Above-knee amputees who walk little and slowly, indoors or over short distances outside, fear one thing most: a knee that gives way. They need a prosthetic knee with a manual lock. It stays rigid while they walk, is freed by one hand through clothing when they want to sit, and locks again by itself, audibly, when they stand up. Now and then the wearer kneels.

The buyers are prosthetists, who order from a catalogue and build the knee into a leg with standard parts and hand keys. They expect to oil it twice a year and to renew worn lock parts on the bench. The knee meets sweat and dust, but not bathing. It must fit under a foam cover, and nothing on it may snag.

It is a middle-priced product: cost matters, but comes after safety. The maker is a small precision machining firm. It can't pay for dies or moulds that serve a single piece, and it assembles by hand.

| Need | Target or limit |
|---|---|
| Volume | 1,200 a year |
| Wearer | up to 125 kg |
| Standard | ISO 10328, level P6, 3 million cycles |
| Proof load, heel strike | 2,490 N, 52 mm ahead of the knee's axis, 50 mm to the side |
| Proof load, toe off | 2,263 N, 72 mm ahead, 35 mm to the side |
| Proof load, lock | 1,750 N, 50 mm behind (87.5 N m) |
| Bend | at least 120° |
| Play when locked | at most 1°, fore and aft |
| Release pull, leg unloaded | at most 30 N |
| Height, width, depth, straight | at most 110, 60, 50 mm |
| Mass | at most 300 g |
| Below | standard 30 mm tube |
| Above | standard four-screw female pyramid adapter, dome radius 25 mm, faces square to the knee's axis |

## Design

**What the loads ask**

Two moments rule the knee. Load behind the axis tries to fold it, and the lock must hold 1,750 N × 50 mm = 87.5 N m. Load ahead of the axis pushes it straight, and the stops must hold more: 2,263 N × 72 mm = 163 N m at toe off. At the adapter, heel strike gives 2,490 N × √(50² + 40²) mm = 159 N m, as the leg's centreline runs 12 mm ahead of the axle chosen below.

Kneeling is my own load case. A 125 kg wearer whose weight acts 300 mm from the axle gives 1,226 N × 0.3 m = 368 N m on whatever ends the bend.

**Where the axle goes**

An axle on the tube's centreline is the obvious layout. There, a small sway backwards already loads the lock and makes it hard to release. It also takes the place that suits a central lock.

I put the axle 12 mm behind the centreline. Standing weight then presses the knee straight with 1,226 N × 12 mm = 14.7 N m, and the lock is free to be pulled. The centreline has room for a 10 mm latch bore, with 1.5 mm of wall to the 11 mm bush seat.

**A lock without slack**

The simplest lock is a cross pin that drops into notches in the fork. At 13.7 mm from the axle it would bear 87.5 / 0.0137 = 6.4 kN, which is about 90 MPa on aluminium. It would also need clearance to drop in, which the wearer feels at each step.

Instead, a round latch slides down the centreline into a hardened ring in the fork's floor. Its nose engages over 6.5 mm, centred 17.75 mm below the axle, so it bears 87.5 / 0.01775 = 4.9 kN. The latch is 9.92 mm thick with a 4.5 mm bore. Where it leaves its guide it sees 4.9 kN × 9 mm / 92 mm³, about 480 MPa. That calls for hardened 420 stainless.

Nose and ring taper 5° a side. This is less than the friction angle of greased steel, 5.7° at a coefficient of 0.1, and friction in the guide adds to it, so load can't lift the latch, yet the nose enters early and draws the knee home over the last 2°.

The spring has 0.8 mm wire, six active coils and a rate of about 2 N/mm. Pressed from 19 to 14.5 mm it gives 9 N; lifted 6 mm more, it gives 21 N.

**Letting go of the cord too soon**

The wearer pulls a cord looped through a hollow 6 mm cross pin in the latch. If the cord is let go while the knee is bent, the latch must not drop and jam on the way back. The pin is therefore 38 mm long, and its ends ride on the fork's cheeks, whose tops are cams of 13.5 mm radius centred 0.8 mm ahead of the axle. Near straight, a 42° funnel in the ring's mouth takes over. Along both, the latch only sinks as the knee bends, and rises again as it straightens.

**Stops at both ends**

Two M6 screws, 22 mm ahead of the axle, end the straightening. Toe off gives 163 / 0.022 = 7.4 kN. Its sideways offset can put all of that on one screw: 430 MPa on the 17.2 mm² of its chamfered tip. Each screw meets a hardened pad in the upper body. The pad's inner face presses the aluminium with 7.4 kN / 17.9 mm², about 415 MPa, below 7075-T6's yield of about 500 but not by much.

With the lock shut, each screw is run up to its pad and backed off 10°. At 1 mm pitch that is 0.028 mm, or 0.02 mm at the nose, so the taper never wedges under load. A polyurethane bumper between the screws, squeezed 0.3 mm, softens the last 0.7°.

Bending ends at 140°, where a flat on the upper body meets a sill in the fork. Its contact is about 100 mm², 16 mm from the axle. Kneeling gives 368 / 0.016 = 23 kN, or 230 MPa.

**The pivot**

The same 23 kN shears the 8 mm axle at two planes of about 50 mm², at 230 MPa. It is hardened 420, and its screw hole ends inside the cheek so that both planes are solid. Two phosphor bronze bushes see 120 MPa in kneeling and about 27 MPa at the lock's proof load. Ball bearings would need seals and more room for a joint that only swings when the wearer sits or stands. Acetal washers take the side play, 0.1 mm a side.

**Two bodies from bar**

Forgings or castings would need tooling that 1,200 a year doesn't repay here. Both bodies are turned and milled from 7075 and black anodised, the upper one in T6 and the lower one in T73. That asks for round outlines about one axis, open pockets and inside corners that a cutter can reach.

The lower body clamps the tube in a 30.05 mm socket, 30 mm deep, with a slit behind and one M5 bolt. At 10 N m the bolt pulls about 10 / (0.2 × 0.005) = 10 kN. Under that lasting pull, 7075-T6 can crack in sweat and let go of the tube, even well below yield. The T73 temper resists this, and its yield of about 400 MPa still covers the sill's 230.

The bolt's head sits 13.5 mm from the middle of the slit. At 10.75 mm, the notch beside it would leave a 2.8 mm wall and room for a root radius of only 1 mm, which may yield slightly on first tightening, so at about 500 MPa in T6. At 13.5 mm the wall is 4.1 mm, which brings that down to 500 × 2.8 / 4.1 = 340 MPa, and a 3 mm radius takes off an estimated 15%, to about 290 MPa.

The upper body is 24.5 mm wide in a 25.7 mm fork.

**A steel pyramid in an aluminium dome**

A pyramid cut in one with the upper body would save a joint. But if its neck, about 13.7 mm across, bore the 159 N m alone, it would see some 490 MPa at its corners, as the load leans almost along a diagonal. That leaves aluminium little for three million cycles, and the adapter's screws would dent it.

So the pyramid is 420 steel with an M16 × 1 thread, tightened to about 120 N m: 120 / (0.2 × 0.016) = 37.5 kN. A bought shim ring under its flange is picked in steps of 0.01 mm, which turn the faces by 3.6°. The tightening torque takes up the rest, and an M3 keeper holds the angle.

**Assembly and service**

1. Screw the catch ring into the lower body from below, glue in the bumper and fit the pinch bolt.
2. Press the bushes into the upper body, bond in the pads, then fit shim, pyramid and keeper.
3. Insert spring and latch from below, then the cross pin and its M4 screw.
4. Lay in the washers, lower the upper body into the fork, press in the axle and fit its screw.
5. Set the stop screws through the tube socket.

The M4 screw is reached through the latch's nose with the knee bent, so spring, latch and pin can be renewed without pressing out the axle. A catch ring pressed in from above couldn't get out past the upper body, and the wish to renew worn lock parts on the bench would be met only in part. So the ring has an M16 × 0.75 thread and comes out from below, through the tube socket, with a flat key in its slot. Tightened to 5 N m, its flange is held by 5 / (0.2 × 0.016) = 1.6 kN, while the taper pushes it down with at most 4.9 kN × tan 5° = 0.43 kN. With each new ring or latch the stop screws are set again, so ring and screws get a medium thread locker that hand keys can break. There is no wiring. The release cord comes loose and is fitted with the socket.

**Check against the brief**

- **Wearer and P6 proof loads:** to be tested. The hand calculations above cover the main sections, but not the sideways moment on bushes and cheeks, 2,490 N × 50 mm = 125 N m at heel strike. That and the standard's ultimate loads must be worked out before release.
- **3 million cycles:** to be tested. The R1 root where the upper body's flat sides end sees an estimated 110 MPa at each step.
- **Bend:** met, 140° against 120°.
- **Play:** met when new. Clearances in latch, bushes and stops add up to about 0.7°, and the catch ring's 0.02 mm in its seat adds 0.06°, still under 1°. Wear isn't taken up by itself, so play after long use is to be tested.
- **Release pull:** not shown. The spring takes 21 N of the 30 at full lift; the squeezed bumper adds friction only early in the lift, where the spring takes little more than 9 N. Friction in the cord's run is to be tested.
- **Size:** met, 95.5 mm high, 50.2 wide over the axle's heads and 46 deep, against 110, 60 and 50.
- **Mass:** to be weighed. I aim at 248 g; the pieces add up to an estimated 280 g, which misses my aim and is too close to 300 g to pass unweighed. If over, the bodies must lose metal.
- **Tube and adapter:** met, 30.05 mm socket and 25 mm dome radius. Squareness is set at assembly and gauged.
- **Volume:** suits bar work, without dies or moulds.
- **Cost:** not costed.
- **Sweat and dust:** not shown. The blackened stop screws need a rustproof finish, the upper body's T6 a check for cracking under lasting pull.
- **Oiling:** the bushes lack an oil hole, which must be added.
- **Click, one-handed release, snagging:** to be tried under foam and clothing.

Some weak spots stay open. With all the weight 5 mm behind the axle, the pull rises to an estimated 90 to 140 N, so the wearer must lean forward first; the prosthetists have yet to say whether that will do. Tightened to 120 N m, the pyramid's seat stays shut to an estimated 170 N m, against 159; if its faces come square at 110 N m already, it may just open at the proof load. The shims must be picked for 120 N m or more, and the preload measured. Kneeling opens it, with at least 1,226 N × 0.27 m = 331 N m at the dome, so it needs a wider seat and more preload, or a stop that spares it. The 290 MPa at the root beside the pinch bolt's head is scaled by hand, so a strain gauge on the first lower bodies has to confirm it at 10 N m. Nothing but friction slows the bent knee; whether it needs a brake is to be asked too.

design.py (build123d, millimetres) builds the pieces and their assembly, and ends with product, the parts list, where each made piece names the folder of its shop programs. Its other words: bodies: what moves as one, the first standing still; joins: how the copies of a body hold; joints: a tree, each at 0 in the pose drawn; after: joints that move first; holds_by: the pair that keeps a setting, or hand, or load; stops: copies that meet at the end of a range; springs: their two ends; order: each copy with the way it comes from, and how far; show: about six seconds of the product at work; stands: false if it is held, hung or bolted down; mounted: what a wall, door or bench holds; bends: pressed aside as the other moves; part_of: the larger machine; carries: the load of its use; yearly: how many are made in a year; spec: the ratings, loads, sizes and flows of such a product; tools: tool points with their payload.

FILE: design.py
"""Single-axis prosthetic knee with a manual lock, for a wearer of 125 kg.

z runs up the shin tube, x along the knee axle, and the front of the knee is -y.
A spring drives the latch's tapered nose into the catch in the last 2 degrees of straightening.
Lifting the hollow lock pin frees it. With the cord let go, the catch's funnel carries the latch
until the pin is over the cheeks' noses, and then their tops do: both only fall as the knee bends.
"""
from math import cos, radians, sin, sqrt, tan

from build123d import *


# Axes
PIVOT_Y, PIVOT_Z = 12, 54.5
FLEXION = 140
LOCK_TRAVEL = 6
WEARER_KG = 125

# Fits
RUNNING = 0.05  # off the axle; pressing the bushes in takes up a third of it
SLIDING = 0.08  # off the latch; the bore's anodising takes up 0.03 of it
PRESS, AXLE_PRESS = 0.025, 0.02  # on the shaft: light, and set in retaining compound, which seals the bare aluminium seat
BONDED = 0.03  # off the stop pads
LEAD_IN = 0.3
END_CHAMFER = 0.6

# Tube clamp: takes the standard 30 mm prosthetic tube
TUBE_D = 30
SOCKET_D = TUBE_D + 0.05  # the tube is a bought size, so here the clearance is in the hole
SOCKET_DEPTH = 30
FOOT_R, FOOT_COVE = 17.25, 6
BAND_R = 18.2
LUG_R = 27
LUG_COVE, LUG_TAPER = 10, 2
WAIST_R, WAIST_FROM, WAIST_TO = 17.8, 24, 26.5
BOLT_D, BOLT_L, BOLT_HOLE, BOLT_HEAD_D = 5, 25, 5.3, 8.5
BOLT_Y, BOLT_Z, BOLT_SEAT_X = 19, 10.6, 13.5  # the seat lies far enough out to leave 4.1 mm of wall at the notch
NOTCH_ROOT_R = 3  # at the lug's root, beside the bolt's head
NOTCH_Y = BOLT_Y - BOLT_HEAD_D / 2 - NOTCH_ROOT_R
SLIT_W, SLIT_RELIEF_D = 2, 4
SLIT_END_Z = 25

# Fork
FORK_OUT, FORK_IN = 47, 25.7
FLARE_R = 14.5
NOSE_R, WEDGE, FLANK_R = 18, 50, 15
LEDGE_Z, LEDGE_CORNER = 42.5, 3
BROW_Z, BROW_R, RAMP = 34, 22, 28
BROW_Y = -NOSE_R - 0.05
CAM_FRONT_Y, CAM_REAR_Y = 3.5, 23.9
CAM_CENTRE, CAM_R = (11.2, 54), 13.5  # ahead of the axle, so the cam falls from its nose to its heel
THROAT_R, CAM_NOSE_R, CAM_HEEL_R = 3.25, 2, 9
UNDERCUT_Z, UNDERCUT, UNDERCUT_R = 49.5, 32, 5
SCOOP_R, SCOOP_BEHIND = 6.5, 8  # room for the rim at full flexion
SILL_W, SILL_END = 23, 18.8  # the flexion stop between the cheeks: 100 mm2, 16 mm from the axle
BLEND_R = 1.5
LOWER_TOP = CAM_CENTRE[1] + CAM_R
LOWER_BAR_D = 70
EDGE = 0.4
LEAD_IN_FROM = LEDGE_Z + LEDGE_CORNER + 1

# Upper body: the dome and pyramid mate with the standard four-screw female pyramid adapter
DOME_R, DOME_TOP = 25, 84.5
RIM_R, RIM_FROM, RIM_TO, RIM_CHAMFER = 19, 74.5, 79, 0.25
NECK_R, NECK_FILLET, NECK_FROM, NECK_COVE = 17.25, 1.5, 71, 6
UPPER_W, UPPER_BOTTOM = 24.5, 45.5
SIDE_TOP = RIM_FROM - NECK_FILLET
SIDE_ROOT_R = 1  # where the flat sides end under the rim
FRONT_R, FRONT_CORNER = 18.6, 0.5
CHIN_Y, CHIN = -14.5, 10
BOSS_R = PIVOT_Z - UPPER_BOTTOM
BACK_BEHIND, BACK_TOP, BACK_FILLET = 3, 74, 3.25  # the flat behind the axle that lands on the sill
UPPER_BAR_D = 50
SLOT_W, SLOT_TOP = 7.5, 70.3
ROOT_R = 0.5

# Pyramid
PYRAMID_H, PYRAMID_AF, PYRAMID_ANGLE = 11, 17.4, 15
PYRAMID_ROOT_R, PYRAMID_ROOT_Z = 3, 0.8
CROWN_R, CROWN_ROUND, CORNER_ANGLE = 10.5, 1.8, 10
COLLAR_R, COLLAR_H, COLLAR_COVE = 10.3, 0.4, 1.2
FLANGE_D, FLANGE_T = 22, 3  # sunk flush into the dome
SHANK_D, SHANK_PITCH, SHANK_L = 16, 1, 13.5  # M16 x 1 at 120 N m: 38 kN, which keep the flange shut up to 170 N m
RELIEF_W = 1.5
SHANK_TAPPED, SHANK_BORED = SHANK_L + 1.6, SHANK_L + 3.2
SHIM_T, SHIM_HOLE = 0.5, 16.1  # picked from 0.44 to 0.56, so that the pyramid comes square to the axle at 110 to 135 N m
SEAT_D, SEAT_DEPTH = FLANGE_D + 0.2, FLANGE_T + SHIM_T
KEEPER_D, KEEPER_L, KEEPER_Z = 3, 12, 77
KEEPER_POCKET_D, KEEPER_TIP_Y = 3.3, 6.2

# Pivot: the axle is pressed into both cheeks, and its own head and the screw's head tie them together
AXLE_D = 8  # bushes and far cheek
NEAR_BORE = AXLE_D - RUNNING - AXLE_PRESS  # grips the end that has slid through the bushes
AXLE_WALL, AXLE_END_GAP = 2.5, 0.1  # under the screw's head
AXLE_L = FORK_OUT - AXLE_WALL - AXLE_END_GAP
AXLE_SEAT_L = (FORK_OUT - FORK_IN) / 2 - END_CHAMFER  # in the far cheek
AXLE_HEAD_D, AXLE_DOME_R = 10, 14
AXLE_RELIEF_D = 7.5  # under the head, for the grinding wheel
AXLE_TAPPED, AXLE_DRILLED = 5.8, 7.2  # ends inside the near cheek, so the axle is solid where it shears
CAP_D, CAP_H, CAP_DOME_R, CAP_ROUND = 8.5, 1.6, 9.5, 0.6
CAP_AF, CAP_SOCKET, CAP_PILOT = 1.5, 1.3, 1.7
CAP_THREAD, CAP_PITCH, CAP_L, CAP_HOLE, CAP_RELIEF_D = 4, 0.7, 7.2, 4.5, 3.1  # M4
WASHER_D, WASHER_HOLE, WASHER_T = 16, 11.2, 1
RECESS_D, RECESS_DEPTH = 16.4, 0.5
RECESS_X = UPPER_W / 2 - RECESS_DEPTH
BUSH_D, BUSH_L = 11, RECESS_X + WASHER_T - 0.2  # the two meet in the middle, and their ends carry the washers

# Lock
PIN_D, PIN_L, PIN_Z = 6, 38, 61
PIN_BORE, PIN_MOUTH = 3.3, 4.2  # the release cord is looped through here when the leg is fitted
PIN_GROOVE_D, PIN_GROOVE_W = 5.4, 4.15
PIN_HOLE = 6.1
SLOT_BOTTOM = PIN_Z - PIN_D / 2
LATCH_D, LATCH_TIP_D, LATCH_TIP_ROUND = 10, 8, 0.8
TAPER = 5  # of nose and catch: it catches early and draws the knee home, and no load can lift it
FUNNEL, FUNNEL_DEPTH = 42, 2.5  # nearly the nose's own path round the axle
ENGAGEMENT = 6.5  # below the funnel; the nose swings up and out, so it is free after 5.5 of lift
LOCK_PLAY = 0.02  # set by the stop screws: the pin bottoms in its slot just before the taper would wedge
LATCH_TIP_Z = LEDGE_Z - FUNNEL_DEPTH - ENGAGEMENT
LATCH_TOP_Z = DOME_TOP - SHANK_L - LOCK_TRAVEL
LATCH_L = LATCH_TOP_Z - LATCH_TIP_Z
LATCH_SCREW_D, LATCH_SCREW_L = 4, 6  # reached through the nose while the knee is bent
LATCH_BORE, LATCH_BORE_L = 4.5, 17.5
SPIGOT_D, SPIGOT_L = 5, 2  # seats the spring
CATCH_D, CATCH_L, DRAIN_D = 15, FUNNEL_DEPTH + ENGAGEMENT, 11.5
CATCH_FIT = 0.02  # off the catch; its seat is reamed bare and sealed by the thread locker
CATCH_THREAD, CATCH_PITCH, CATCH_THREAD_L, CATCH_TAPPED = 16, 0.75, 4.5, 5  # screwed in from the tube socket at 5 N m, so that it can be renewed
CATCH_FLANGE_D, CATCH_FLANGE_T = 17.4, 2  # lands on the socket's roof, clear of the stop screws and inside the tube
CATCH_SLOT_W, CATCH_SLOT_DEPTH = 3, 1.2  # for a flat key
CATCH_ROOM = 0.4  # on the radius, for the thigh's side play
CATCH_Y = CATCH_ROOM - LOCK_PLAY  # set back, so that the nose lies at its front wall
SPRING_D, SPRING_WIRE, SPRING_COILS, SPRING_FITTED, SPRING_FREE = 7.5, 0.8, 6, 14.5, 19  # 9 N shut, 21 N lifted
SPRING_POCKET_D = 8
SPRING_POCKET_L = SPRING_FITTED - LOCK_TRAVEL

# Extension stops
STOP_D, STOP_X, STOP_Y = 6, 6, -10
STOP_L = 12  # set from below through the tube socket, and again with each new catch or latch
STOPS = [(STOP_X, STOP_Y), (-STOP_X, STOP_Y)]
PAD_D, PAD_T = 6, 3
BUMPER_D, BUMPER_Y = 4, -12.5
BUMPER_HOLE, BUMPER_DEPTH, BUMPER_SQUEEZE = 4.1, 5, 0.3  # met 0.7 degrees short of straight, when the lock has caught
BUMPER_L = BUMPER_DEPTH + UPPER_BOTTOM - LEDGE_Z + BUMPER_SQUEEZE

FROM_BASE = (Align.CENTER, Align.CENTER, Align.MIN)
FROM_TOP = (Align.CENTER, Align.CENTER, Align.MAX)


def polar(radius, angle, centre=(0, 0)):
    return centre[0] + radius * cos(radians(angle)), centre[1] + radius * sin(radians(angle))


def corner(sketch, point):
    """The vertex of a sketch that is nearest to a point."""
    return sketch.vertices().sort_by_distance((*point, 0))[0]


def drill_point(diameter, angle=140):
    return diameter / 2 / tan(radians(angle / 2))


def lower_section():
    """Half section of the turned lower body: foot, lug ring, waist and flare."""
    lug_top = WAIST_FROM - sqrt(LUG_COVE**2 - (WAIST_R + LUG_COVE - LUG_R) ** 2)
    flare_end = (WAIST_R + FLARE_R, WAIST_TO + FLARE_R)
    with BuildSketch() as section:
        with BuildLine():
            Polyline((0, SOCKET_DEPTH), (SOCKET_D / 2, SOCKET_DEPTH), (SOCKET_D / 2, END_CHAMFER), (SOCKET_D / 2 + END_CHAMFER, 0), (FOOT_R - LEAD_IN, 0), (FOOT_R, LEAD_IN))
            foot_end = (FOOT_R + FOOT_COVE, LEAD_IN + FOOT_COVE)
            RadiusArc((FOOT_R, LEAD_IN), foot_end, FOOT_COVE)
            Polyline(foot_end, (LUG_R, foot_end[1]), (LUG_R, lug_top))
            RadiusArc((LUG_R, lug_top), (WAIST_R, WAIST_FROM), LUG_COVE)
            Line((WAIST_R, WAIST_FROM), (WAIST_R, WAIST_TO))
            RadiusArc((WAIST_R, WAIST_TO), flare_end, FLARE_R)
            Polyline(flare_end, (LOWER_BAR_D / 2, flare_end[1]), (LOWER_BAR_D / 2, LOWER_TOP + 1), (0, LOWER_TOP + 1), (0, SOCKET_DEPTH))
        make_face()
    return section.sketch


def band_plan():
    """The clamp band seen from above: round in front, two flats that close in on the lugs behind."""
    x, y = polar(BAND_R, LUG_TAPER)
    rear = (x - (LUG_R + 1 - y) * tan(radians(LUG_TAPER)), LUG_R + 1)
    with BuildSketch() as plan:
        with BuildLine():
            ThreePointArc((-x, y), (0, -BAND_R), (x, y))
            Polyline((x, y), rear, (-rear[0], rear[1]), (-x, y))
        make_face()
    return plan.sketch


def fork_plan():
    """The fork seen from above: a round nose, a wedge, and round flanks that run into the cheeks."""
    flank_x = FORK_OUT / 2 - FLANK_R
    flank_y = (flank_x * sin(radians(WEDGE)) + FLANK_R - NOSE_R) / cos(radians(WEDGE))
    nose_end, flank_start = polar(NOSE_R, WEDGE - 90), polar(FLANK_R, WEDGE - 90, (flank_x, flank_y))
    with BuildSketch() as plan:
        with BuildLine():
            ThreePointArc((-nose_end[0], nose_end[1]), (0, -NOSE_R), nose_end)
            for side in (1, -1):
                Line((side * nose_end[0], nose_end[1]), (side * flank_start[0], flank_start[1]))
                RadiusArc((side * flank_start[0], flank_start[1]), (side * FORK_OUT / 2, flank_y), -side * FLANK_R)
                Polyline((side * FORK_OUT / 2, flank_y), (side * FORK_OUT / 2, CAM_REAR_Y + 1), (0, CAM_REAR_Y + 1))
        make_face()
    return plan.sketch


def flexed(behind):
    """Where an upright plane so far behind the axle lies at full flexion; its z points out of the lower body."""
    y, z = polar(behind, -FLEXION, (PIVOT_Y, PIVOT_Z))
    return Plane((0, y, z), x_dir=(1, 0, 0), z_dir=(0, -cos(radians(FLEXION)), sin(radians(FLEXION))))


def cheek_outline(throat=THROAT_R, round_nose=True):
    """The lower body seen from the side, as (y, z): brow, ramp, the lock pin's throat, cam and rear scoop."""
    brow_end = polar(BROW_R, 90 + RAMP, (BROW_Y + BROW_R, BROW_Z))
    throat_corner = (CAM_FRONT_Y, brow_end[1] + (CAM_FRONT_Y - brow_end[0]) * tan(radians(RAMP)))
    nose, heel = ((y, CAM_CENTRE[1] + sqrt(CAM_R**2 - (y - CAM_CENTRE[0]) ** 2)) for y in (CAM_FRONT_Y, CAM_REAR_Y))
    undercut = Axis((0, CAM_REAR_Y, UNDERCUT_Z), (0, *polar(1, 90 - UNDERCUT)))
    scoop = undercut.intersect(flexed(SCOOP_BEHIND))
    scoop_end = polar(10, 90 - FLEXION, (scoop.Y, scoop.Z))
    with BuildSketch() as outline:
        with BuildLine():
            RadiusArc((BROW_Y, BROW_Z), brow_end, BROW_R)
            Polyline(brow_end, throat_corner, nose)
            RadiusArc(nose, heel, CAM_R)
            Polyline(heel, (CAM_REAR_Y, UNDERCUT_Z), (scoop.Y, scoop.Z), scoop_end, (LUG_R + 2, scoop_end[1]), (LUG_R + 2, -1), (-LUG_R, -1), (-LUG_R, BROW_Z - 6), (BROW_Y, BROW_Z - 6), (BROW_Y, BROW_Z))
        make_face()
        for point, radius in ((throat_corner, throat), (heel, CAM_HEEL_R), ((CAM_REAR_Y, UNDERCUT_Z), UNDERCUT_R), ((scoop.Y, scoop.Z), SCOOP_R)):
            fillet(corner(outline, point), radius)
        if round_nose:
            fillet(corner(outline, nose), CAM_NOSE_R)
    return outline.sketch


def make_lower_body():
    with BuildPart() as body:
        revolve(Plane.XZ * lower_section(), Axis.Z)

        # Outlines of band and fork, which meet at the waist
        waist = (WAIST_FROM + WAIST_TO) / 2
        with BuildPart(mode=Mode.INTERSECT):
            extrude(band_plan(), waist, dir=(0, 0, 1))
            extrude(Plane.XY.offset(waist) * fork_plan(), LOWER_TOP, dir=(0, 0, 1))

        # Side outline, its edges broken on the cheeks' outer faces
        with BuildPart(mode=Mode.PRIVATE) as side:
            extrude(Plane.YZ * cheek_outline(), FORK_OUT / 2, both=True)
            ends = side.edges().group_by(Axis.X)
            chamfer(ends[0] + ends[-1], EDGE)

        # A blend runs from the cam's nose over its top and down the back; between the cheeks the sill is spared
        with BuildPart(mode=Mode.INTERSECT) as blended:
            extrude(Plane.YZ * cheek_outline(round_nose=False), FORK_OUT / 2, both=True)
            fillet([blended.edges().sort_by_distance((way * FORK_OUT / 2, CAM_CENTRE[0], LOWER_TOP))[0] for way in (1, -1)], BLEND_R)
            add(side.part, mode=Mode.INTERSECT)
            with Locations((0, PIVOT_Y, SLIT_END_Z)):
                Box(SILL_W, LUG_R, PIVOT_Z - SLIT_END_Z, align=(Align.CENTER, Align.MIN, Align.MIN))

        # Gap between the cheeks
        with BuildSketch(Plane.XZ):
            with Locations((0, LEDGE_Z)):
                RectangleRounded(FORK_IN, FORK_OUT, LEDGE_CORNER, align=(Align.CENTER, Align.MIN))
        extrude(amount=FORK_OUT, both=True, mode=Mode.SUBTRACT)

        # The sill's slope, which ends flexion, and the step below it for the dome's rim
        stop, floor = flexed(BACK_BEHIND), flexed(SCOOP_BEHIND)
        with BuildSketch(Plane(stop.origin, x_dir=stop.x_dir, z_dir=-stop.y_dir)):
            RectangleRounded(FORK_IN, FORK_OUT, ROOT_R, align=(Align.CENTER, Align.MIN))
        extrude(amount=FORK_OUT / 2, both=True, mode=Mode.SUBTRACT)
        with BuildSketch(Plane(floor.origin, x_dir=floor.y_dir, z_dir=floor.x_dir)):
            with Locations((SILL_END, 0)):
                RectangleRounded(RIM_R, RIM_R, ROOT_R, align=(Align.MIN, Align.MIN))
        extrude(amount=FORK_OUT / 2, both=True, mode=Mode.SUBTRACT)

        # Lead-in on the cheeks' inner edges, for the thrust washers
        with BuildPart(mode=Mode.SUBTRACT):
            with Locations((0, 0, LEAD_IN_FROM)):
                Box(FORK_IN + 2 * EDGE, LOWER_BAR_D, LOWER_TOP, align=FROM_BASE)
            for way in (1, -1):
                add(Pos(way * (FORK_IN + FORK_OUT) / 2, 0, 0) * side.part, mode=Mode.SUBTRACT)

        # Axle bore: through the far cheek, and a little tighter into the near one
        with Locations(Plane((-FORK_OUT / 2, PIVOT_Y, PIVOT_Z), z_dir=(1, 0, 0))):
            Cylinder(AXLE_D / 2, FORK_OUT / 2, align=FROM_BASE, mode=Mode.SUBTRACT)
            Cylinder(NEAR_BORE / 2, FORK_OUT - AXLE_WALL, align=FROM_BASE, mode=Mode.SUBTRACT)
            Cylinder(CAP_HOLE / 2, FORK_OUT, align=FROM_BASE, mode=Mode.SUBTRACT)
            Cone(AXLE_D / 2 + LEAD_IN, AXLE_D / 2, LEAD_IN, align=FROM_BASE, mode=Mode.SUBTRACT)

        # Ledge: catch seat, threaded at its lower end, stop screws, bumper
        with Locations((0, CATCH_Y, LEDGE_Z)):
            CounterSinkHole(CATCH_D / 2, CATCH_D / 2 + LEAD_IN, LEDGE_Z - SOCKET_DEPTH, 90)
        with Locations((0, CATCH_Y, SOCKET_DEPTH)):
            Cylinder(CATCH_THREAD / 2, CATCH_TAPPED, align=FROM_BASE, mode=Mode.SUBTRACT)
            Cone(CATCH_THREAD / 2 + LEAD_IN, CATCH_THREAD / 2, LEAD_IN, align=FROM_BASE, mode=Mode.SUBTRACT)
        with Locations(*[(x, y, LEDGE_Z) for x, y in STOPS]):
            CounterSinkHole(STOP_D / 2, STOP_D / 2 + LEAD_IN, LEDGE_Z - SOCKET_DEPTH, 90)
        with Locations((0, BUMPER_Y, LEDGE_Z)):
            CounterSinkHole(BUMPER_HOLE / 2, BUMPER_HOLE / 2 + LEAD_IN, BUMPER_DEPTH, 90)

        # Pinch bolt: a notch for the head, a clear hole in the near lug, M5 in the far one
        with BuildSketch():
            with Locations((BOLT_SEAT_X, NOTCH_Y)):
                RectangleRounded(LUG_R, LUG_R, NOTCH_ROOT_R, align=Align.MIN)
        extrude(amount=WAIST_FROM, mode=Mode.SUBTRACT)
        with Locations(Plane((0, BOLT_Y, BOLT_Z), z_dir=(1, 0, 0))):
            Cylinder(BOLT_HOLE / 2, LUG_R, align=FROM_BASE, mode=Mode.SUBTRACT)
            Cylinder(BOLT_D / 2, LUG_R, align=FROM_TOP, mode=Mode.SUBTRACT)

        # Slit, ending in a relief hole
        Box(SLIT_W, LUG_R + 1, SLIT_END_Z, align=(Align.CENTER, Align.MIN, Align.MIN), mode=Mode.SUBTRACT)
        with Locations(Plane((0, 0, SLIT_END_Z), z_dir=(0, 1, 0))):
            Cylinder(SLIT_RELIEF_D / 2, LUG_R, align=FROM_BASE, mode=Mode.SUBTRACT)
    return body.part


def upper_section():
    """Half section of the turned upper body: dome, rim, neck, and the bores for pyramid and latch."""
    centre_z = RIM_TO - sqrt(DOME_R**2 - RIM_R**2)
    crown = (sqrt(DOME_R**2 - (DOME_TOP - centre_z) ** 2), DOME_TOP)
    cove_end = (NECK_R + NECK_COVE, NECK_FROM - NECK_COVE)
    major, minor, bore = SHANK_D / 2, (SHANK_D - SHANK_PITCH) / 2, LATCH_D / 2
    seat, tapped, bored = DOME_TOP - SEAT_DEPTH, DOME_TOP - SHANK_TAPPED, DOME_TOP - SHANK_BORED
    with BuildSketch() as section:
        with BuildLine():
            RadiusArc(crown, (RIM_R, RIM_TO), DOME_R)
            Polyline((RIM_R, RIM_TO), (RIM_R, RIM_FROM + RIM_CHAMFER), (NECK_R + NECK_FILLET, RIM_FROM))
            RadiusArc((NECK_R + NECK_FILLET, RIM_FROM), (NECK_R, SIDE_TOP), -NECK_FILLET)
            Line((NECK_R, SIDE_TOP), (NECK_R, NECK_FROM))
            RadiusArc((NECK_R, NECK_FROM), cove_end, -NECK_COVE)
            Polyline(cove_end, (UPPER_BAR_D / 2, cove_end[1]), (UPPER_BAR_D / 2, UPPER_BOTTOM), (bore + LEAD_IN, UPPER_BOTTOM), (bore, UPPER_BOTTOM + LEAD_IN),
                     (bore, bored - LEAD_IN), (bore + LEAD_IN, bored), (minor, bored), (minor, tapped), (major, tapped), (major, seat - LEAD_IN), (major + LEAD_IN, seat),
                     (SEAT_D / 2, seat), (SEAT_D / 2, DOME_TOP - LEAD_IN), (SEAT_D / 2 + LEAD_IN, DOME_TOP), crown)
        make_face()
    return section.sketch


def upper_plan():
    """The upper body below the neck, seen from above: a round front, flat sides and a flat back."""
    x, back = UPPER_W / 2, PIVOT_Y + BOSS_R
    y = -sqrt(FRONT_R**2 - x**2)
    with BuildSketch() as plan:
        with BuildLine():
            ThreePointArc((-x, y), (0, -FRONT_R), (x, y))
            Polyline((x, y), (x, back), (-x, back), (-x, y))
        make_face()
        fillet(plan.vertices().group_by(Axis.Y)[0], FRONT_CORNER)
    return plan.sketch


def upper_outline(root=ROOT_R):
    """The upper body seen from the side, as (y, z): a relieved chin, a knuckle round the axle, and the flat above it."""
    front, back, rear, top = -RIM_R - 1, PIVOT_Y + BACK_BEHIND, PIVOT_Y + BOSS_R, DOME_TOP + 1
    chin = (front, UPPER_BOTTOM + (CHIN_Y - front) * tan(radians(CHIN)))
    knuckle_end = (back, PIVOT_Z + sqrt(BOSS_R**2 - BACK_BEHIND**2))
    with BuildSketch() as outline:
        with BuildLine():
            Polyline(knuckle_end, (back, BACK_TOP), (rear, BACK_TOP), (rear, top), (front, top), chin, (CHIN_Y, UPPER_BOTTOM), (PIVOT_Y, UPPER_BOTTOM))
            ThreePointArc((PIVOT_Y, UPPER_BOTTOM), (rear, PIVOT_Z), knuckle_end)
        make_face()
        fillet(corner(outline, knuckle_end), BACK_FILLET)
        fillet(corner(outline, (back, BACK_TOP)), root)
    return outline.sketch


def make_upper_body():
    with BuildPart() as body:
        revolve(Plane.XZ * upper_section(), Axis.Z)

        # Front, sides and back, milled up to the top of the neck, where they end in a round root
        with BuildPart(mode=Mode.INTERSECT) as block:
            extrude(Plane.XY.offset(UPPER_BOTTOM) * upper_plan(), SIDE_TOP - UPPER_BOTTOM, dir=(0, 0, 1))
            with Locations((0, 0, SIDE_TOP)):
                Cylinder(UPPER_BAR_D / 2 + 2 * SIDE_ROOT_R, DOME_TOP - SIDE_TOP + 1, align=FROM_BASE)
            shoulder = block.faces().filter_by(Plane.XY).sort_by(Axis.Z)[1]
            fillet(shoulder.inner_wires()[0].edges(), SIDE_ROOT_R)
        extrude(Plane.YZ * upper_outline(), UPPER_BAR_D, both=True, mode=Mode.INTERSECT)

        # Blend along the front's lower edge
        with BuildSketch(Plane.XZ):
            with Locations((FRONT_R - BLEND_R, UPPER_BOTTOM + BLEND_R)):
                Rectangle(2 * BLEND_R, 2 * BLEND_R, align=(Align.MIN, Align.MAX))
                Circle(BLEND_R, mode=Mode.SUBTRACT)
        revolve(axis=-Axis.Z, revolution_arc=180, mode=Mode.SUBTRACT)

        # Slot for the lock pin
        with BuildSketch(Plane.YZ):
            with Locations((0, (SLOT_BOTTOM + SLOT_TOP) / 2)):
                SlotOverall(SLOT_TOP - SLOT_BOTTOM, SLOT_W, rotation=90)
        extrude(amount=UPPER_W, both=True, mode=Mode.SUBTRACT)

        # Seats for the bushes, recesses for the thrust washers
        for side in (1, -1):
            with Locations(Plane((side * RECESS_X, PIVOT_Y, PIVOT_Z), z_dir=(side, 0, 0))):
                Cylinder(RECESS_D / 2, RECESS_DEPTH, align=FROM_BASE, mode=Mode.SUBTRACT)
                Cylinder(BUSH_D / 2, RECESS_X, align=FROM_TOP, mode=Mode.SUBTRACT)
                Cone(BUSH_D / 2, BUSH_D / 2 + LEAD_IN, LEAD_IN, align=FROM_TOP, mode=Mode.SUBTRACT)

        # Seats for the stop pads
        with Locations(*[(x, y, UPPER_BOTTOM) for x, y in STOPS]):
            Cylinder(PAD_D / 2, PAD_T, align=FROM_BASE, mode=Mode.SUBTRACT)
            Cone(PAD_D / 2 + LEAD_IN, PAD_D / 2, LEAD_IN, align=FROM_BASE, mode=Mode.SUBTRACT)

        # M3 for the pyramid's keeper
        with Locations(Plane((0, 0, KEEPER_Z), z_dir=(0, 1, 0))):
            Cylinder(KEEPER_D / 2, RIM_R + 1, align=FROM_BASE, mode=Mode.SUBTRACT)
    return body.part


def pyramid_section():
    """Half section of the turned pyramid; z = 0 is the top of its flange. A round relief joins flange and shank."""
    neck = (CROWN_R - (PYRAMID_H - COLLAR_H) * tan(radians(CORNER_ANGLE)), COLLAR_H)
    major, root, pocket = SHANK_D / 2, (SHANK_D - RELIEF_W) / 2, SPRING_POCKET_D / 2
    floor = SPRING_POCKET_L - SHANK_L
    with BuildSketch() as section:
        Polygon((0, floor + drill_point(SPRING_POCKET_D)), (pocket, floor), (pocket, LEAD_IN - SHANK_L), (pocket + LEAD_IN, -SHANK_L), (root, -SHANK_L), (major, major - root - SHANK_L),
                (major, -FLANGE_T), (FLANGE_D / 2, -FLANGE_T), (FLANGE_D / 2, 0), (COLLAR_R, 0), (COLLAR_R, COLLAR_H), neck, (CROWN_R, PYRAMID_H), (0, PYRAMID_H), align=None)
        fillet(corner(section, (CROWN_R, PYRAMID_H)), CROWN_ROUND)
        fillet(corner(section, neck), COLLAR_COVE)
        with Locations((major, -FLANGE_T - RELIEF_W / 2)):
            Circle(RELIEF_W / 2, mode=Mode.SUBTRACT)
    return section.sketch


def pyramid_flank():
    """What is milled away for one of the four faces, seen along that face."""
    top = PYRAMID_H + 1
    face = lambda z: (PYRAMID_AF / 2 - (PYRAMID_H - z) * tan(radians(PYRAMID_ANGLE)), z)
    with BuildSketch() as flank:
        Polygon(face(PYRAMID_ROOT_Z), (SHANK_D, PYRAMID_ROOT_Z), (SHANK_D, top), face(top), align=None)
        fillet(corner(flank, face(PYRAMID_ROOT_Z)), PYRAMID_ROOT_R)
    return flank.sketch


def make_pyramid():
    with BuildPart() as pyramid:
        revolve(Plane.XZ * pyramid_section(), Axis.Z)
        for angle in range(0, 360, 90):
            extrude(Rot(0, 0, angle) * (Plane.XZ * pyramid_flank()), SHANK_D, both=True, mode=Mode.SUBTRACT)
        # Pocket for the keeper. Both threads start within 10 degrees of their places, and the shim takes up the rest
        with Locations(Plane((0, KEEPER_TIP_Y, KEEPER_Z - DOME_TOP), z_dir=(0, 1, 0))):
            Cylinder(KEEPER_POCKET_D / 2, SHANK_D, align=FROM_BASE, mode=Mode.SUBTRACT)
    return pyramid.part


def make_pyramid_shim():
    with BuildPart() as shim:
        Cylinder(FLANGE_D / 2, SHIM_T, align=FROM_BASE)
        Hole(SHIM_HOLE / 2)
    return shim.part


def axle_section():
    """Half section of the axle: domed head, press seat, journal, and M4 in its end; z = 0 is the underside of the head."""
    seat, journal, head = (AXLE_D + AXLE_PRESS) / 2, (AXLE_D - RUNNING) / 2, AXLE_HEAD_D / 2
    core, major, drilled = (CAP_THREAD - CAP_PITCH) / 2, CAP_THREAD / 2, AXLE_DRILLED - AXLE_L
    rim = (head, CAP_H - AXLE_DOME_R + sqrt(AXLE_DOME_R**2 - head**2))
    with BuildSketch() as section:
        with BuildLine():
            RadiusArc((0, CAP_H), rim, AXLE_DOME_R)
            Polyline(rim, (head, 0), (AXLE_RELIEF_D / 2, 0), (AXLE_RELIEF_D / 2, -RELIEF_W), (seat, -RELIEF_W), (seat, -AXLE_SEAT_L),
                     (journal, -AXLE_SEAT_L - END_CHAMFER), (journal, END_CHAMFER - AXLE_L), (journal - END_CHAMFER, -AXLE_L),
                     (major + LEAD_IN, -AXLE_L), (major, LEAD_IN - AXLE_L), (major, AXLE_TAPPED - AXLE_L), (core, AXLE_TAPPED - AXLE_L), (core, drilled), (0, drilled + drill_point(2 * core)), (0, CAP_H))
        make_face()
        fillet(corner(section, rim), CAP_ROUND)
    return section.sketch


def make_axle():
    with BuildPart() as axle:
        revolve(Plane.XZ * axle_section(), Axis.Z)
    return axle.part


def axle_screw_section():
    """Half section of the domed axle screw; z = 0 is the underside of its head."""
    major, relief = CAP_THREAD / 2, CAP_RELIEF_D / 2
    rim = (CAP_D / 2, CAP_H - CAP_DOME_R + sqrt(CAP_DOME_R**2 - (CAP_D / 2) ** 2))
    with BuildSketch() as section:
        with BuildLine():
            RadiusArc((0, CAP_H), rim, CAP_DOME_R)
            Polyline(rim, (CAP_D / 2, 0), (relief, 0), (relief, -RELIEF_W), (major, -RELIEF_W), (major, major - relief - CAP_L), (relief, -CAP_L), (0, -CAP_L), (0, CAP_H))
        make_face()
        fillet(corner(section, rim), CAP_ROUND)
    return section.sketch


def make_axle_screw():
    with BuildPart() as screw:
        revolve(Plane.XZ * axle_screw_section(), Axis.Z)
        # Socket for a 1.5 mm key, with chip room below it
        with BuildSketch(Plane.XY.offset(CAP_H)):
            RegularPolygon(CAP_AF / 2, 6, major_radius=False)
        extrude(amount=-CAP_SOCKET, mode=Mode.SUBTRACT)
        with BuildSketch(Plane.XZ):
            floor = CAP_H - CAP_PILOT
            Polygon((0, CAP_H), (0, floor - drill_point(CAP_AF)), (CAP_AF / 2, floor), (CAP_AF / 2, CAP_H), align=None)
        revolve(axis=Axis.Z, mode=Mode.SUBTRACT)
    return screw.part


def make_bush():
    with BuildPart() as bush:
        Cylinder((BUSH_D + PRESS) / 2, BUSH_L, align=FROM_TOP)
        Hole(AXLE_D / 2)
        chamfer(bush.edges().filter_by(GeomType.CIRCLE), LEAD_IN)
    return bush.part


def make_thrust_washer():
    with BuildPart() as washer:
        with BuildSketch():
            Circle(WASHER_D / 2)
            Circle(WASHER_HOLE / 2, mode=Mode.SUBTRACT)
        extrude(amount=WASHER_T)
    return washer.part


def latch_section():
    """Half section of the latch; z = 0 is the tip of its nose."""
    tip, guide, spigot, top = LATCH_TIP_D / 2, (LATCH_D - SLIDING) / 2, SPIGOT_D / 2, LATCH_L + SPIGOT_L
    with BuildSketch() as section:
        Polygon((0, 0), (tip, 0), (guide, (guide - tip) / tan(radians(TAPER))), (guide, LATCH_L - LEAD_IN),
                (guide - LEAD_IN, LATCH_L), (spigot, LATCH_L), (spigot, top - LEAD_IN), (spigot - LEAD_IN, top), (0, top), align=None)
        fillet(corner(section, (tip, 0)), LATCH_TIP_ROUND)
        fillet(corner(section, (spigot, LATCH_L)), ROOT_R)
    return section.sketch


def make_latch():
    pin_z = PIN_Z - LATCH_TIP_Z
    with BuildPart() as latch:
        revolve(Plane.XZ * latch_section(), Axis.Z)
        with Locations(Plane((0, 0, pin_z), z_dir=(1, 0, 0))):
            Hole(PIN_HOLE / 2)
        # Clear hole through the nose, then M4 for the screw that holds the pin
        with BuildSketch(Plane.XZ):
            bore, major = LATCH_BORE / 2, LATCH_SCREW_D / 2
            Polygon((0, 0), (bore + LEAD_IN, 0), (bore, LEAD_IN), (bore, LATCH_BORE_L), (major, LATCH_BORE_L + drill_point(2 * (bore - major))), (major, pin_z), (0, pin_z), align=None)
        revolve(axis=Axis.Z, mode=Mode.SUBTRACT)
    return latch.part


def make_lock_pin():
    with BuildPart() as pin:
        Cylinder(PIN_D / 2, PIN_L)
        chamfer(pin.edges().filter_by(GeomType.CIRCLE), LEAD_IN)
        Hole(PIN_BORE / 2)
        chamfer(pin.edges().filter_by(GeomType.CIRCLE).group_by(SortBy.RADIUS)[0], (PIN_MOUTH - PIN_BORE) / 2)
        # Groove for the latch screw
        with BuildSketch():
            Circle(PIN_D)
            Circle(PIN_GROOVE_D / 2, mode=Mode.SUBTRACT)
        extrude(amount=PIN_GROOVE_W / 2, both=True, mode=Mode.SUBTRACT)
    return pin.part


def make_lock_spring():
    with BuildPart() as spring:
        Cylinder(SPRING_D / 2, SPRING_FITTED, align=FROM_BASE)
        Hole(SPRING_D / 2 - SPRING_WIRE)
    return spring.part


def catch_bore():
    """The catch's inside as (radius, z), from its lower end over the lip to the funnel's mouth; z = 0 is its top."""
    low = LATCH_TIP_D / 2 + CATCH_ROOM
    lip = low + ENGAGEMENT * tan(radians(TAPER))
    return [(low, -CATCH_L), (lip, -FUNNEL_DEPTH), (lip + FUNNEL_DEPTH * tan(radians(FUNNEL)), 0)]


def make_catch():
    """Flange, thread and plain seat from below; z = 0 is its top."""
    seat, major, flange, drain = (CATCH_D - CATCH_FIT) / 2, CATCH_THREAD / 2, CATCH_FLANGE_D / 2, DRAIN_D / 2
    roof = SOCKET_DEPTH - LEDGE_Z
    bottom, thread_end = roof - CATCH_FLANGE_T, roof + CATCH_THREAD_L
    with BuildPart() as catch:
        with BuildSketch(Plane.XZ):
            Polygon((drain, bottom), (flange, bottom), (flange, roof), (seat, roof), (seat, roof + RELIEF_W), (major, roof + RELIEF_W),
                    (major, thread_end - major + seat), (seat, thread_end), (seat, 0), *reversed(catch_bore()), (drain, -CATCH_L), align=None)
        revolve(axis=Axis.Z)
        # Slot for the key
        with Locations((0, 0, bottom)):
            Box(2 * CATCH_D, CATCH_SLOT_W, CATCH_SLOT_DEPTH, align=FROM_BASE, mode=Mode.SUBTRACT)
    return catch.part


def make_stop_pad():
    with BuildPart() as pad:
        Cylinder((PAD_D - BONDED) / 2, PAD_T, align=FROM_BASE)
        chamfer(pad.edges().sort_by(Axis.Z)[-1], END_CHAMFER)
    return pad.part


def make_bumper():
    """Drawn at its free length: the straight knee squeezes it, which damps the end of the swing."""
    with BuildPart() as bumper:
        Cylinder(BUMPER_D / 2, BUMPER_L, align=FROM_BASE)
    return bumper.part


def make_set_screw(diameter, length):
    """ISO 4026, flat point; z = 0 is the end with the socket."""
    with BuildPart() as screw:
        Cylinder(diameter / 2, length, align=FROM_TOP)
        chamfer(screw.edges().sort_by(Axis.Z)[0], 0.11 * diameter)
        with BuildSketch():
            RegularPolygon(diameter / 4, 6, major_radius=False)
        extrude(amount=-0.6 * diameter, mode=Mode.SUBTRACT)
    return screw.part


def make_pinch_bolt():
    """ISO 4762 M5, for a 4 mm key."""
    with BuildPart() as bolt:
        Cylinder(BOLT_D / 2, BOLT_L, align=FROM_TOP)
        Cylinder(BOLT_HEAD_D / 2, BOLT_D, align=FROM_BASE)
        chamfer(bolt.edges().sort_by(Axis.Z)[0], END_CHAMFER)
        fillet(bolt.edges().sort_by(Axis.Z)[-1], EDGE)
        with BuildSketch(Plane.XY.offset(BOLT_D)):
            RegularPolygon(2, 6, major_radius=False)
        extrude(amount=-2.75, mode=Mode.SUBTRACT)
    return bolt.part


def on_axle(x, side):
    """A place on the knee axle, with z pointing out to that side."""
    return Location((side * x, PIVOT_Y, PIVOT_Z), (0, side * 90, 0))


if __name__ == "__main__":
    bush, washer = make_bush(), make_thrust_washer()
    stop_screw, stop_pad = make_set_screw(STOP_D, STOP_L), make_stop_pad()
    assembly = Compound(children=[
        Location() * make_lower_body(),  # Lower body-1
        Location((0, CATCH_Y, LEDGE_Z)) * make_catch(),  # Catch-1
        *[Location((x, y, UPPER_BOTTOM - STOP_L), (180, 0, 0)) * stop_screw for x, y in STOPS],  # Stop screw
        Location((0, BUMPER_Y, LEDGE_Z - BUMPER_DEPTH)) * make_bumper(),  # Bumper-1
        Location((BOLT_SEAT_X, BOLT_Y, BOLT_Z), (0, 90, 0)) * make_pinch_bolt(),  # Pinch bolt-1
        on_axle(FORK_OUT / 2, -1) * make_axle(),  # Axle-1
        on_axle(FORK_OUT / 2, 1) * make_axle_screw(),  # Axle screw-1
        Location() * make_upper_body(),  # Upper body-1
        *[on_axle(BUSH_L, side) * bush for side in (1, -1)],  # Bush
        *[on_axle(RECESS_X, side) * washer for side in (1, -1)],  # Thrust washer
        *[Location((x, y, UPPER_BOTTOM)) * stop_pad for x, y in STOPS],  # Stop pad
        Location((0, 0, DOME_TOP - SEAT_DEPTH)) * make_pyramid_shim(),  # Pyramid shim-1
        Location((0, 0, DOME_TOP)) * make_pyramid(),  # Pyramid-1
        Location((0, KEEPER_TIP_Y + KEEPER_L, KEEPER_Z), (-90, 0, 0)) * make_set_screw(KEEPER_D, KEEPER_L),  # Pyramid keeper-1
        Location((0, 0, LATCH_TIP_Z)) * make_latch(),  # Latch-1
        Location((0, 0, PIN_Z), (0, 90, 0)) * make_lock_pin(),  # Lock pin-1
        Location((0, 0, PIN_Z - PIN_GROOVE_D / 2 - LATCH_SCREW_L), (180, 0, 0)) * make_set_screw(LATCH_SCREW_D, LATCH_SCREW_L),  # Latch screw-1
        Location((0, 0, LATCH_TOP_Z)) * make_lock_spring(),  # Lock spring-1
    ])

product = {
    "name": "Locking prosthetic knee",
    "yearly": 1200,
    "pieces": {
        "Lower body": {"folder": "lower_body", "material": "aluminium 7075-T73", "finish": "black anodised",
                       "threads": [{"male": False, "d": CATCH_THREAD, "pitch": CATCH_PITCH, "from": [0, CATCH_Y, SOCKET_DEPTH], "to": [0, CATCH_Y, SOCKET_DEPTH + CATCH_TAPPED]}]},
        "Upper body": {"folder": "upper_body", "material": "aluminium 7075-T6", "finish": "black anodised",
                       "threads": [{"male": False, "d": SHANK_D, "pitch": SHANK_PITCH, "from": [0, 0, DOME_TOP - SEAT_DEPTH], "to": [0, 0, DOME_TOP - SHANK_TAPPED]}]},
        "Pyramid": {"folder": "pyramid", "material": "stainless steel 420", "finish": "stainless steel",
                    "threads": [{"male": True, "d": SHANK_D, "pitch": SHANK_PITCH, "from": [0, 0, -FLANGE_T - RELIEF_W], "to": [0, 0, -SHANK_L]}]},
        "Axle": {"folder": "axle", "material": "stainless steel 420", "finish": "stainless steel",
                 "threads": [{"male": False, "d": CAP_THREAD, "pitch": CAP_PITCH, "from": [0, 0, -AXLE_L], "to": [0, 0, AXLE_TAPPED - AXLE_L]}]},
        "Axle screw": {"folder": "axle_screw", "material": "stainless steel 420", "finish": "stainless steel",
                       "threads": [{"male": True, "d": CAP_THREAD, "pitch": CAP_PITCH, "from": [0, 0, -RELIEF_W], "to": [0, 0, -CAP_L]}]},
        "Bush": {"folder": "bush", "material": "phosphor bronze", "finish": "bronze"},
        "Thrust washer": {"folder": "thrust_washer", "material": "acetal (POM)", "finish": "black plastic"},
        "Latch": {"folder": "latch", "material": "stainless steel 420", "finish": "stainless steel"},
        "Lock pin": {"folder": "lock_pin", "material": "stainless steel 303", "finish": "stainless steel"},
        "Lock spring": {"folder": "lock_spring", "material": "stainless steel 304", "finish": "stainless steel"},
        "Catch": {"folder": "catch", "material": "stainless steel 420", "finish": "stainless steel",
                  "threads": [{"male": True, "d": CATCH_THREAD, "pitch": CATCH_PITCH, "from": [0, 0, SOCKET_DEPTH - LEDGE_Z + RELIEF_W], "to": [0, 0, SOCKET_DEPTH - LEDGE_Z + CATCH_THREAD_L]}]},
        "Stop pad": {"folder": "stop_pad", "material": "stainless steel 420", "finish": "stainless steel"},
        "Bumper": {"folder": "bumper", "material": "TPU", "finish": "black rubber"},
        "Stop screw": {"bought": f"ISO4026 M{STOP_D}x{STOP_L}", "finish": "blackened steel"},
        "Latch screw": {"bought": f"ISO4026 M{LATCH_SCREW_D}x{LATCH_SCREW_L}", "finish": "stainless steel"},
        "Pyramid shim": {"bought": f"precision shim ring {SHANK_D} x {FLANGE_D} x {SHIM_T}, graded in steps of 0.01", "material": "stainless steel", "finish": "stainless steel", "grams": 0.7},
        "Pyramid keeper": {"bought": f"ISO4026 M{KEEPER_D}x{KEEPER_L}", "finish": "stainless steel"},
        "Pinch bolt": {"bought": f"ISO4762 M{BOLT_D}x{BOLT_L}", "finish": "zinc steel"},  # class 12.9 in zinc flake, for 10 N m
    },
    "bodies": {
        "shin": ["Lower body-1", "Catch-1", "Stop screw-1", "Stop screw-2", "Bumper-1", "Pinch bolt-1", "Axle-1", "Axle screw-1"],
        "thigh": ["Upper body-1", "Bush-1", "Bush-2", "Thrust washer-1", "Thrust washer-2", "Stop pad-1", "Stop pad-2", "Pyramid shim-1", "Pyramid-1", "Pyramid keeper-1", "Lock spring-1"],
        "latch": ["Latch-1", "Lock pin-1", "Latch screw-1"],
    },
    "joins": [
        ["Bush-1", "Upper body-1", "press"],
        ["Bush-2", "Upper body-1", "press"],
        ["Axle-1", "Lower body-1", "press"],
        ["Stop pad-1", "Upper body-1", "glue"],
        ["Stop pad-2", "Upper body-1", "glue"],
        ["Bumper-1", "Lower body-1", "glue"],
        # Thread locker: high strength on the pyramid, medium on the others. The pinch bolt gets its own when the tube is fitted.
        ["Pyramid-1", "Upper body-1", "glue"],
        ["Pyramid keeper-1", "Upper body-1", "glue"],
        ["Latch screw-1", "Latch-1", "glue"],
        ["Axle screw-1", "Axle-1", "glue"],
        ["Catch-1", "Lower body-1", "glue"],
        ["Stop screw-1", "Lower body-1", "glue"],
        ["Stop screw-2", "Lower body-1", "glue"],
    ],
    "joints": [
        {"name": "knee", "type": "hinge", "on": "shin", "moves": "thigh", "at": [0, PIVOT_Y, PIVOT_Z], "axis": [-1, 0, 0], "range": [0, FLEXION],
         "after": {"lock": LOCK_TRAVEL}, "holds_by": ["Latch-1", "Catch-1"]},  # held only when straight; bent, it swings freely
        {"name": "lock", "type": "slide", "on": "thigh", "moves": "latch", "at": [0, 0, PIN_Z], "axis": [0, 0, 1], "range": [0, LOCK_TRAVEL]},
    ],
    "stops": [
        {"joint": "knee", "at": 0, "between": ["Stop pad-1", "Stop screw-1"]},
        {"joint": "knee", "at": FLEXION, "between": ["Upper body-1", "Lower body-1"]},
        {"joint": "lock", "at": 0, "between": ["Lock pin-1", "Upper body-1"]},
        {"joint": "lock", "at": LOCK_TRAVEL, "between": ["Latch-1", "Pyramid-1"]},
    ],
    # The knee is passive: no drives and no electrics. Its release cord comes loose in the box and is fitted with the socket.
    "springs": [{"copy": "Lock spring-1", "from": ["latch", [0, 0, LATCH_TOP_Z]], "to": ["thigh", [0, 0, LATCH_TOP_Z + SPRING_FITTED]]}],
    "bends": [["Bumper-1", "Upper body-1"]],
    "order": [
        {"put": ["Lower body-1"]},
        {"put": ["Catch-1"], "from": [0, 0, -1], "travel": 50},
        {"put": ["Bumper-1"], "from": [0, 0, 1], "travel": 40},
        {"put": ["Pinch bolt-1"], "from": [1, 0, 0], "travel": 35},
        {"group": "thigh", "steps": [
            {"put": ["Upper body-1"]},
            {"put": ["Bush-1"], "from": [1, 0, 0], "travel": 20},
            {"put": ["Bush-2"], "from": [-1, 0, 0], "travel": 20},
            {"put": ["Stop pad-1", "Stop pad-2"], "from": [0, 0, -1], "travel": 10},
            {"put": ["Pyramid shim-1"], "from": [0, 0, 1], "travel": 10},  # picked by the angle at which the pyramid seats on a 0.5 gauge ring
            {"put": ["Pyramid-1"], "from": [0, 0, 1], "travel": 20},  # tightened by its faces until they stand square, which lines up the keeper's pocket
            {"put": ["Pyramid keeper-1"], "from": [0, 1, 0], "travel": 20},
            {"put": ["Lock spring-1"], "from": [0, 0, -1], "travel": 40},
            {"put": ["Latch-1"], "from": [0, 0, -1], "travel": 30},  # guide and nose greased
            {"put": ["Lock pin-1"], "from": [1, 0, 0], "travel": 45},
            {"put": ["Latch screw-1"], "from": [0, 0, -1], "travel": 30},
            {"put": ["Thrust washer-1"], "from": [1, 0, 0], "travel": 15},
            {"put": ["Thrust washer-2"], "from": [-1, 0, 0], "travel": 15},
        ]},
        {"put": ["@thigh"], "from": [0, 0, 1], "travel": 35},
        {"put": ["Axle-1"], "from": [-1, 0, 0], "travel": 50},  # pressed home to its head; retaining compound only on its seat and in the near bore
        {"put": ["Axle screw-1"], "from": [1, 0, 0], "travel": 15},
        # The bumper holds the shut nose against the catch; each stop screw is run up until it touches its pad, then backed off 10 degrees
        {"put": ["Stop screw-1", "Stop screw-2"], "from": [0, 0, -1], "travel": 50},
    ],
    "show": [
        {"move": {"lock": LOCK_TRAVEL}, "seconds": 0.8},  # the pin is lifted
        {"move": {"knee": FLEXION}, "seconds": 2},  # sitting down
        {"move": {"lock": 2.5}, "seconds": 0.5},  # the pin is let down on the cams
        {"move": {"knee": 115, "lock": 3.5}, "seconds": 0.5, "steady": True},  # standing up: the cams draw the latch back
        {"move": {"knee": 15, "lock": 4.9}, "seconds": 1.3, "steady": True},
        {"move": {"knee": 10, "lock": 5.4}, "seconds": 0.15, "steady": True},  # the nose takes over, on the catch's funnel
        {"move": {"knee": 0, "lock": 5.6}, "seconds": 0.35},
        {"move": {"lock": 0}, "seconds": 0.3},  # it clicks shut
    ],
    "stands": False,
    "mounted": ["Lower body-1"],  # clamped on the shin tube
    "part_of": "above-knee prosthesis",
    "carries": [{"on": ["Pyramid-1"], "newtons": round(9.81 * WEARER_KG)}],
    "tools": [{"on": "Pyramid-1", "at": [0, 0, DOME_TOP + PYRAMID_H], "payload_kg": WEARER_KG}],
    "spec": {
        "grams": 280,
        "work": [{"drive": "lock", "by": "hand", "out": "lock", "travel": LOCK_TRAVEL}],
        # ISO 10328, level P6. Its load lines lean a little; here they stand upright, at their offsets from the knee
        "loads": [
            {"on": "Pyramid-1", "newtons": 2490, "way": [0, 0, -1], "at": [50, PIVOT_Y - 52, DOME_TOP]},  # proof load at heel strike
            {"on": "Pyramid-1", "newtons": 2263, "way": [0, 0, -1], "at": [35, PIVOT_Y - 72, DOME_TOP]},  # proof load at toe off
            {"on": "Pyramid-1", "newtons": 1750, "way": [0, 0, -1], "at": [0, PIVOT_Y + 50, DOME_TOP]},  # proof load of the lock
            {"joint": "knee", "newton_metres": 87.5},
        ],
    },
}
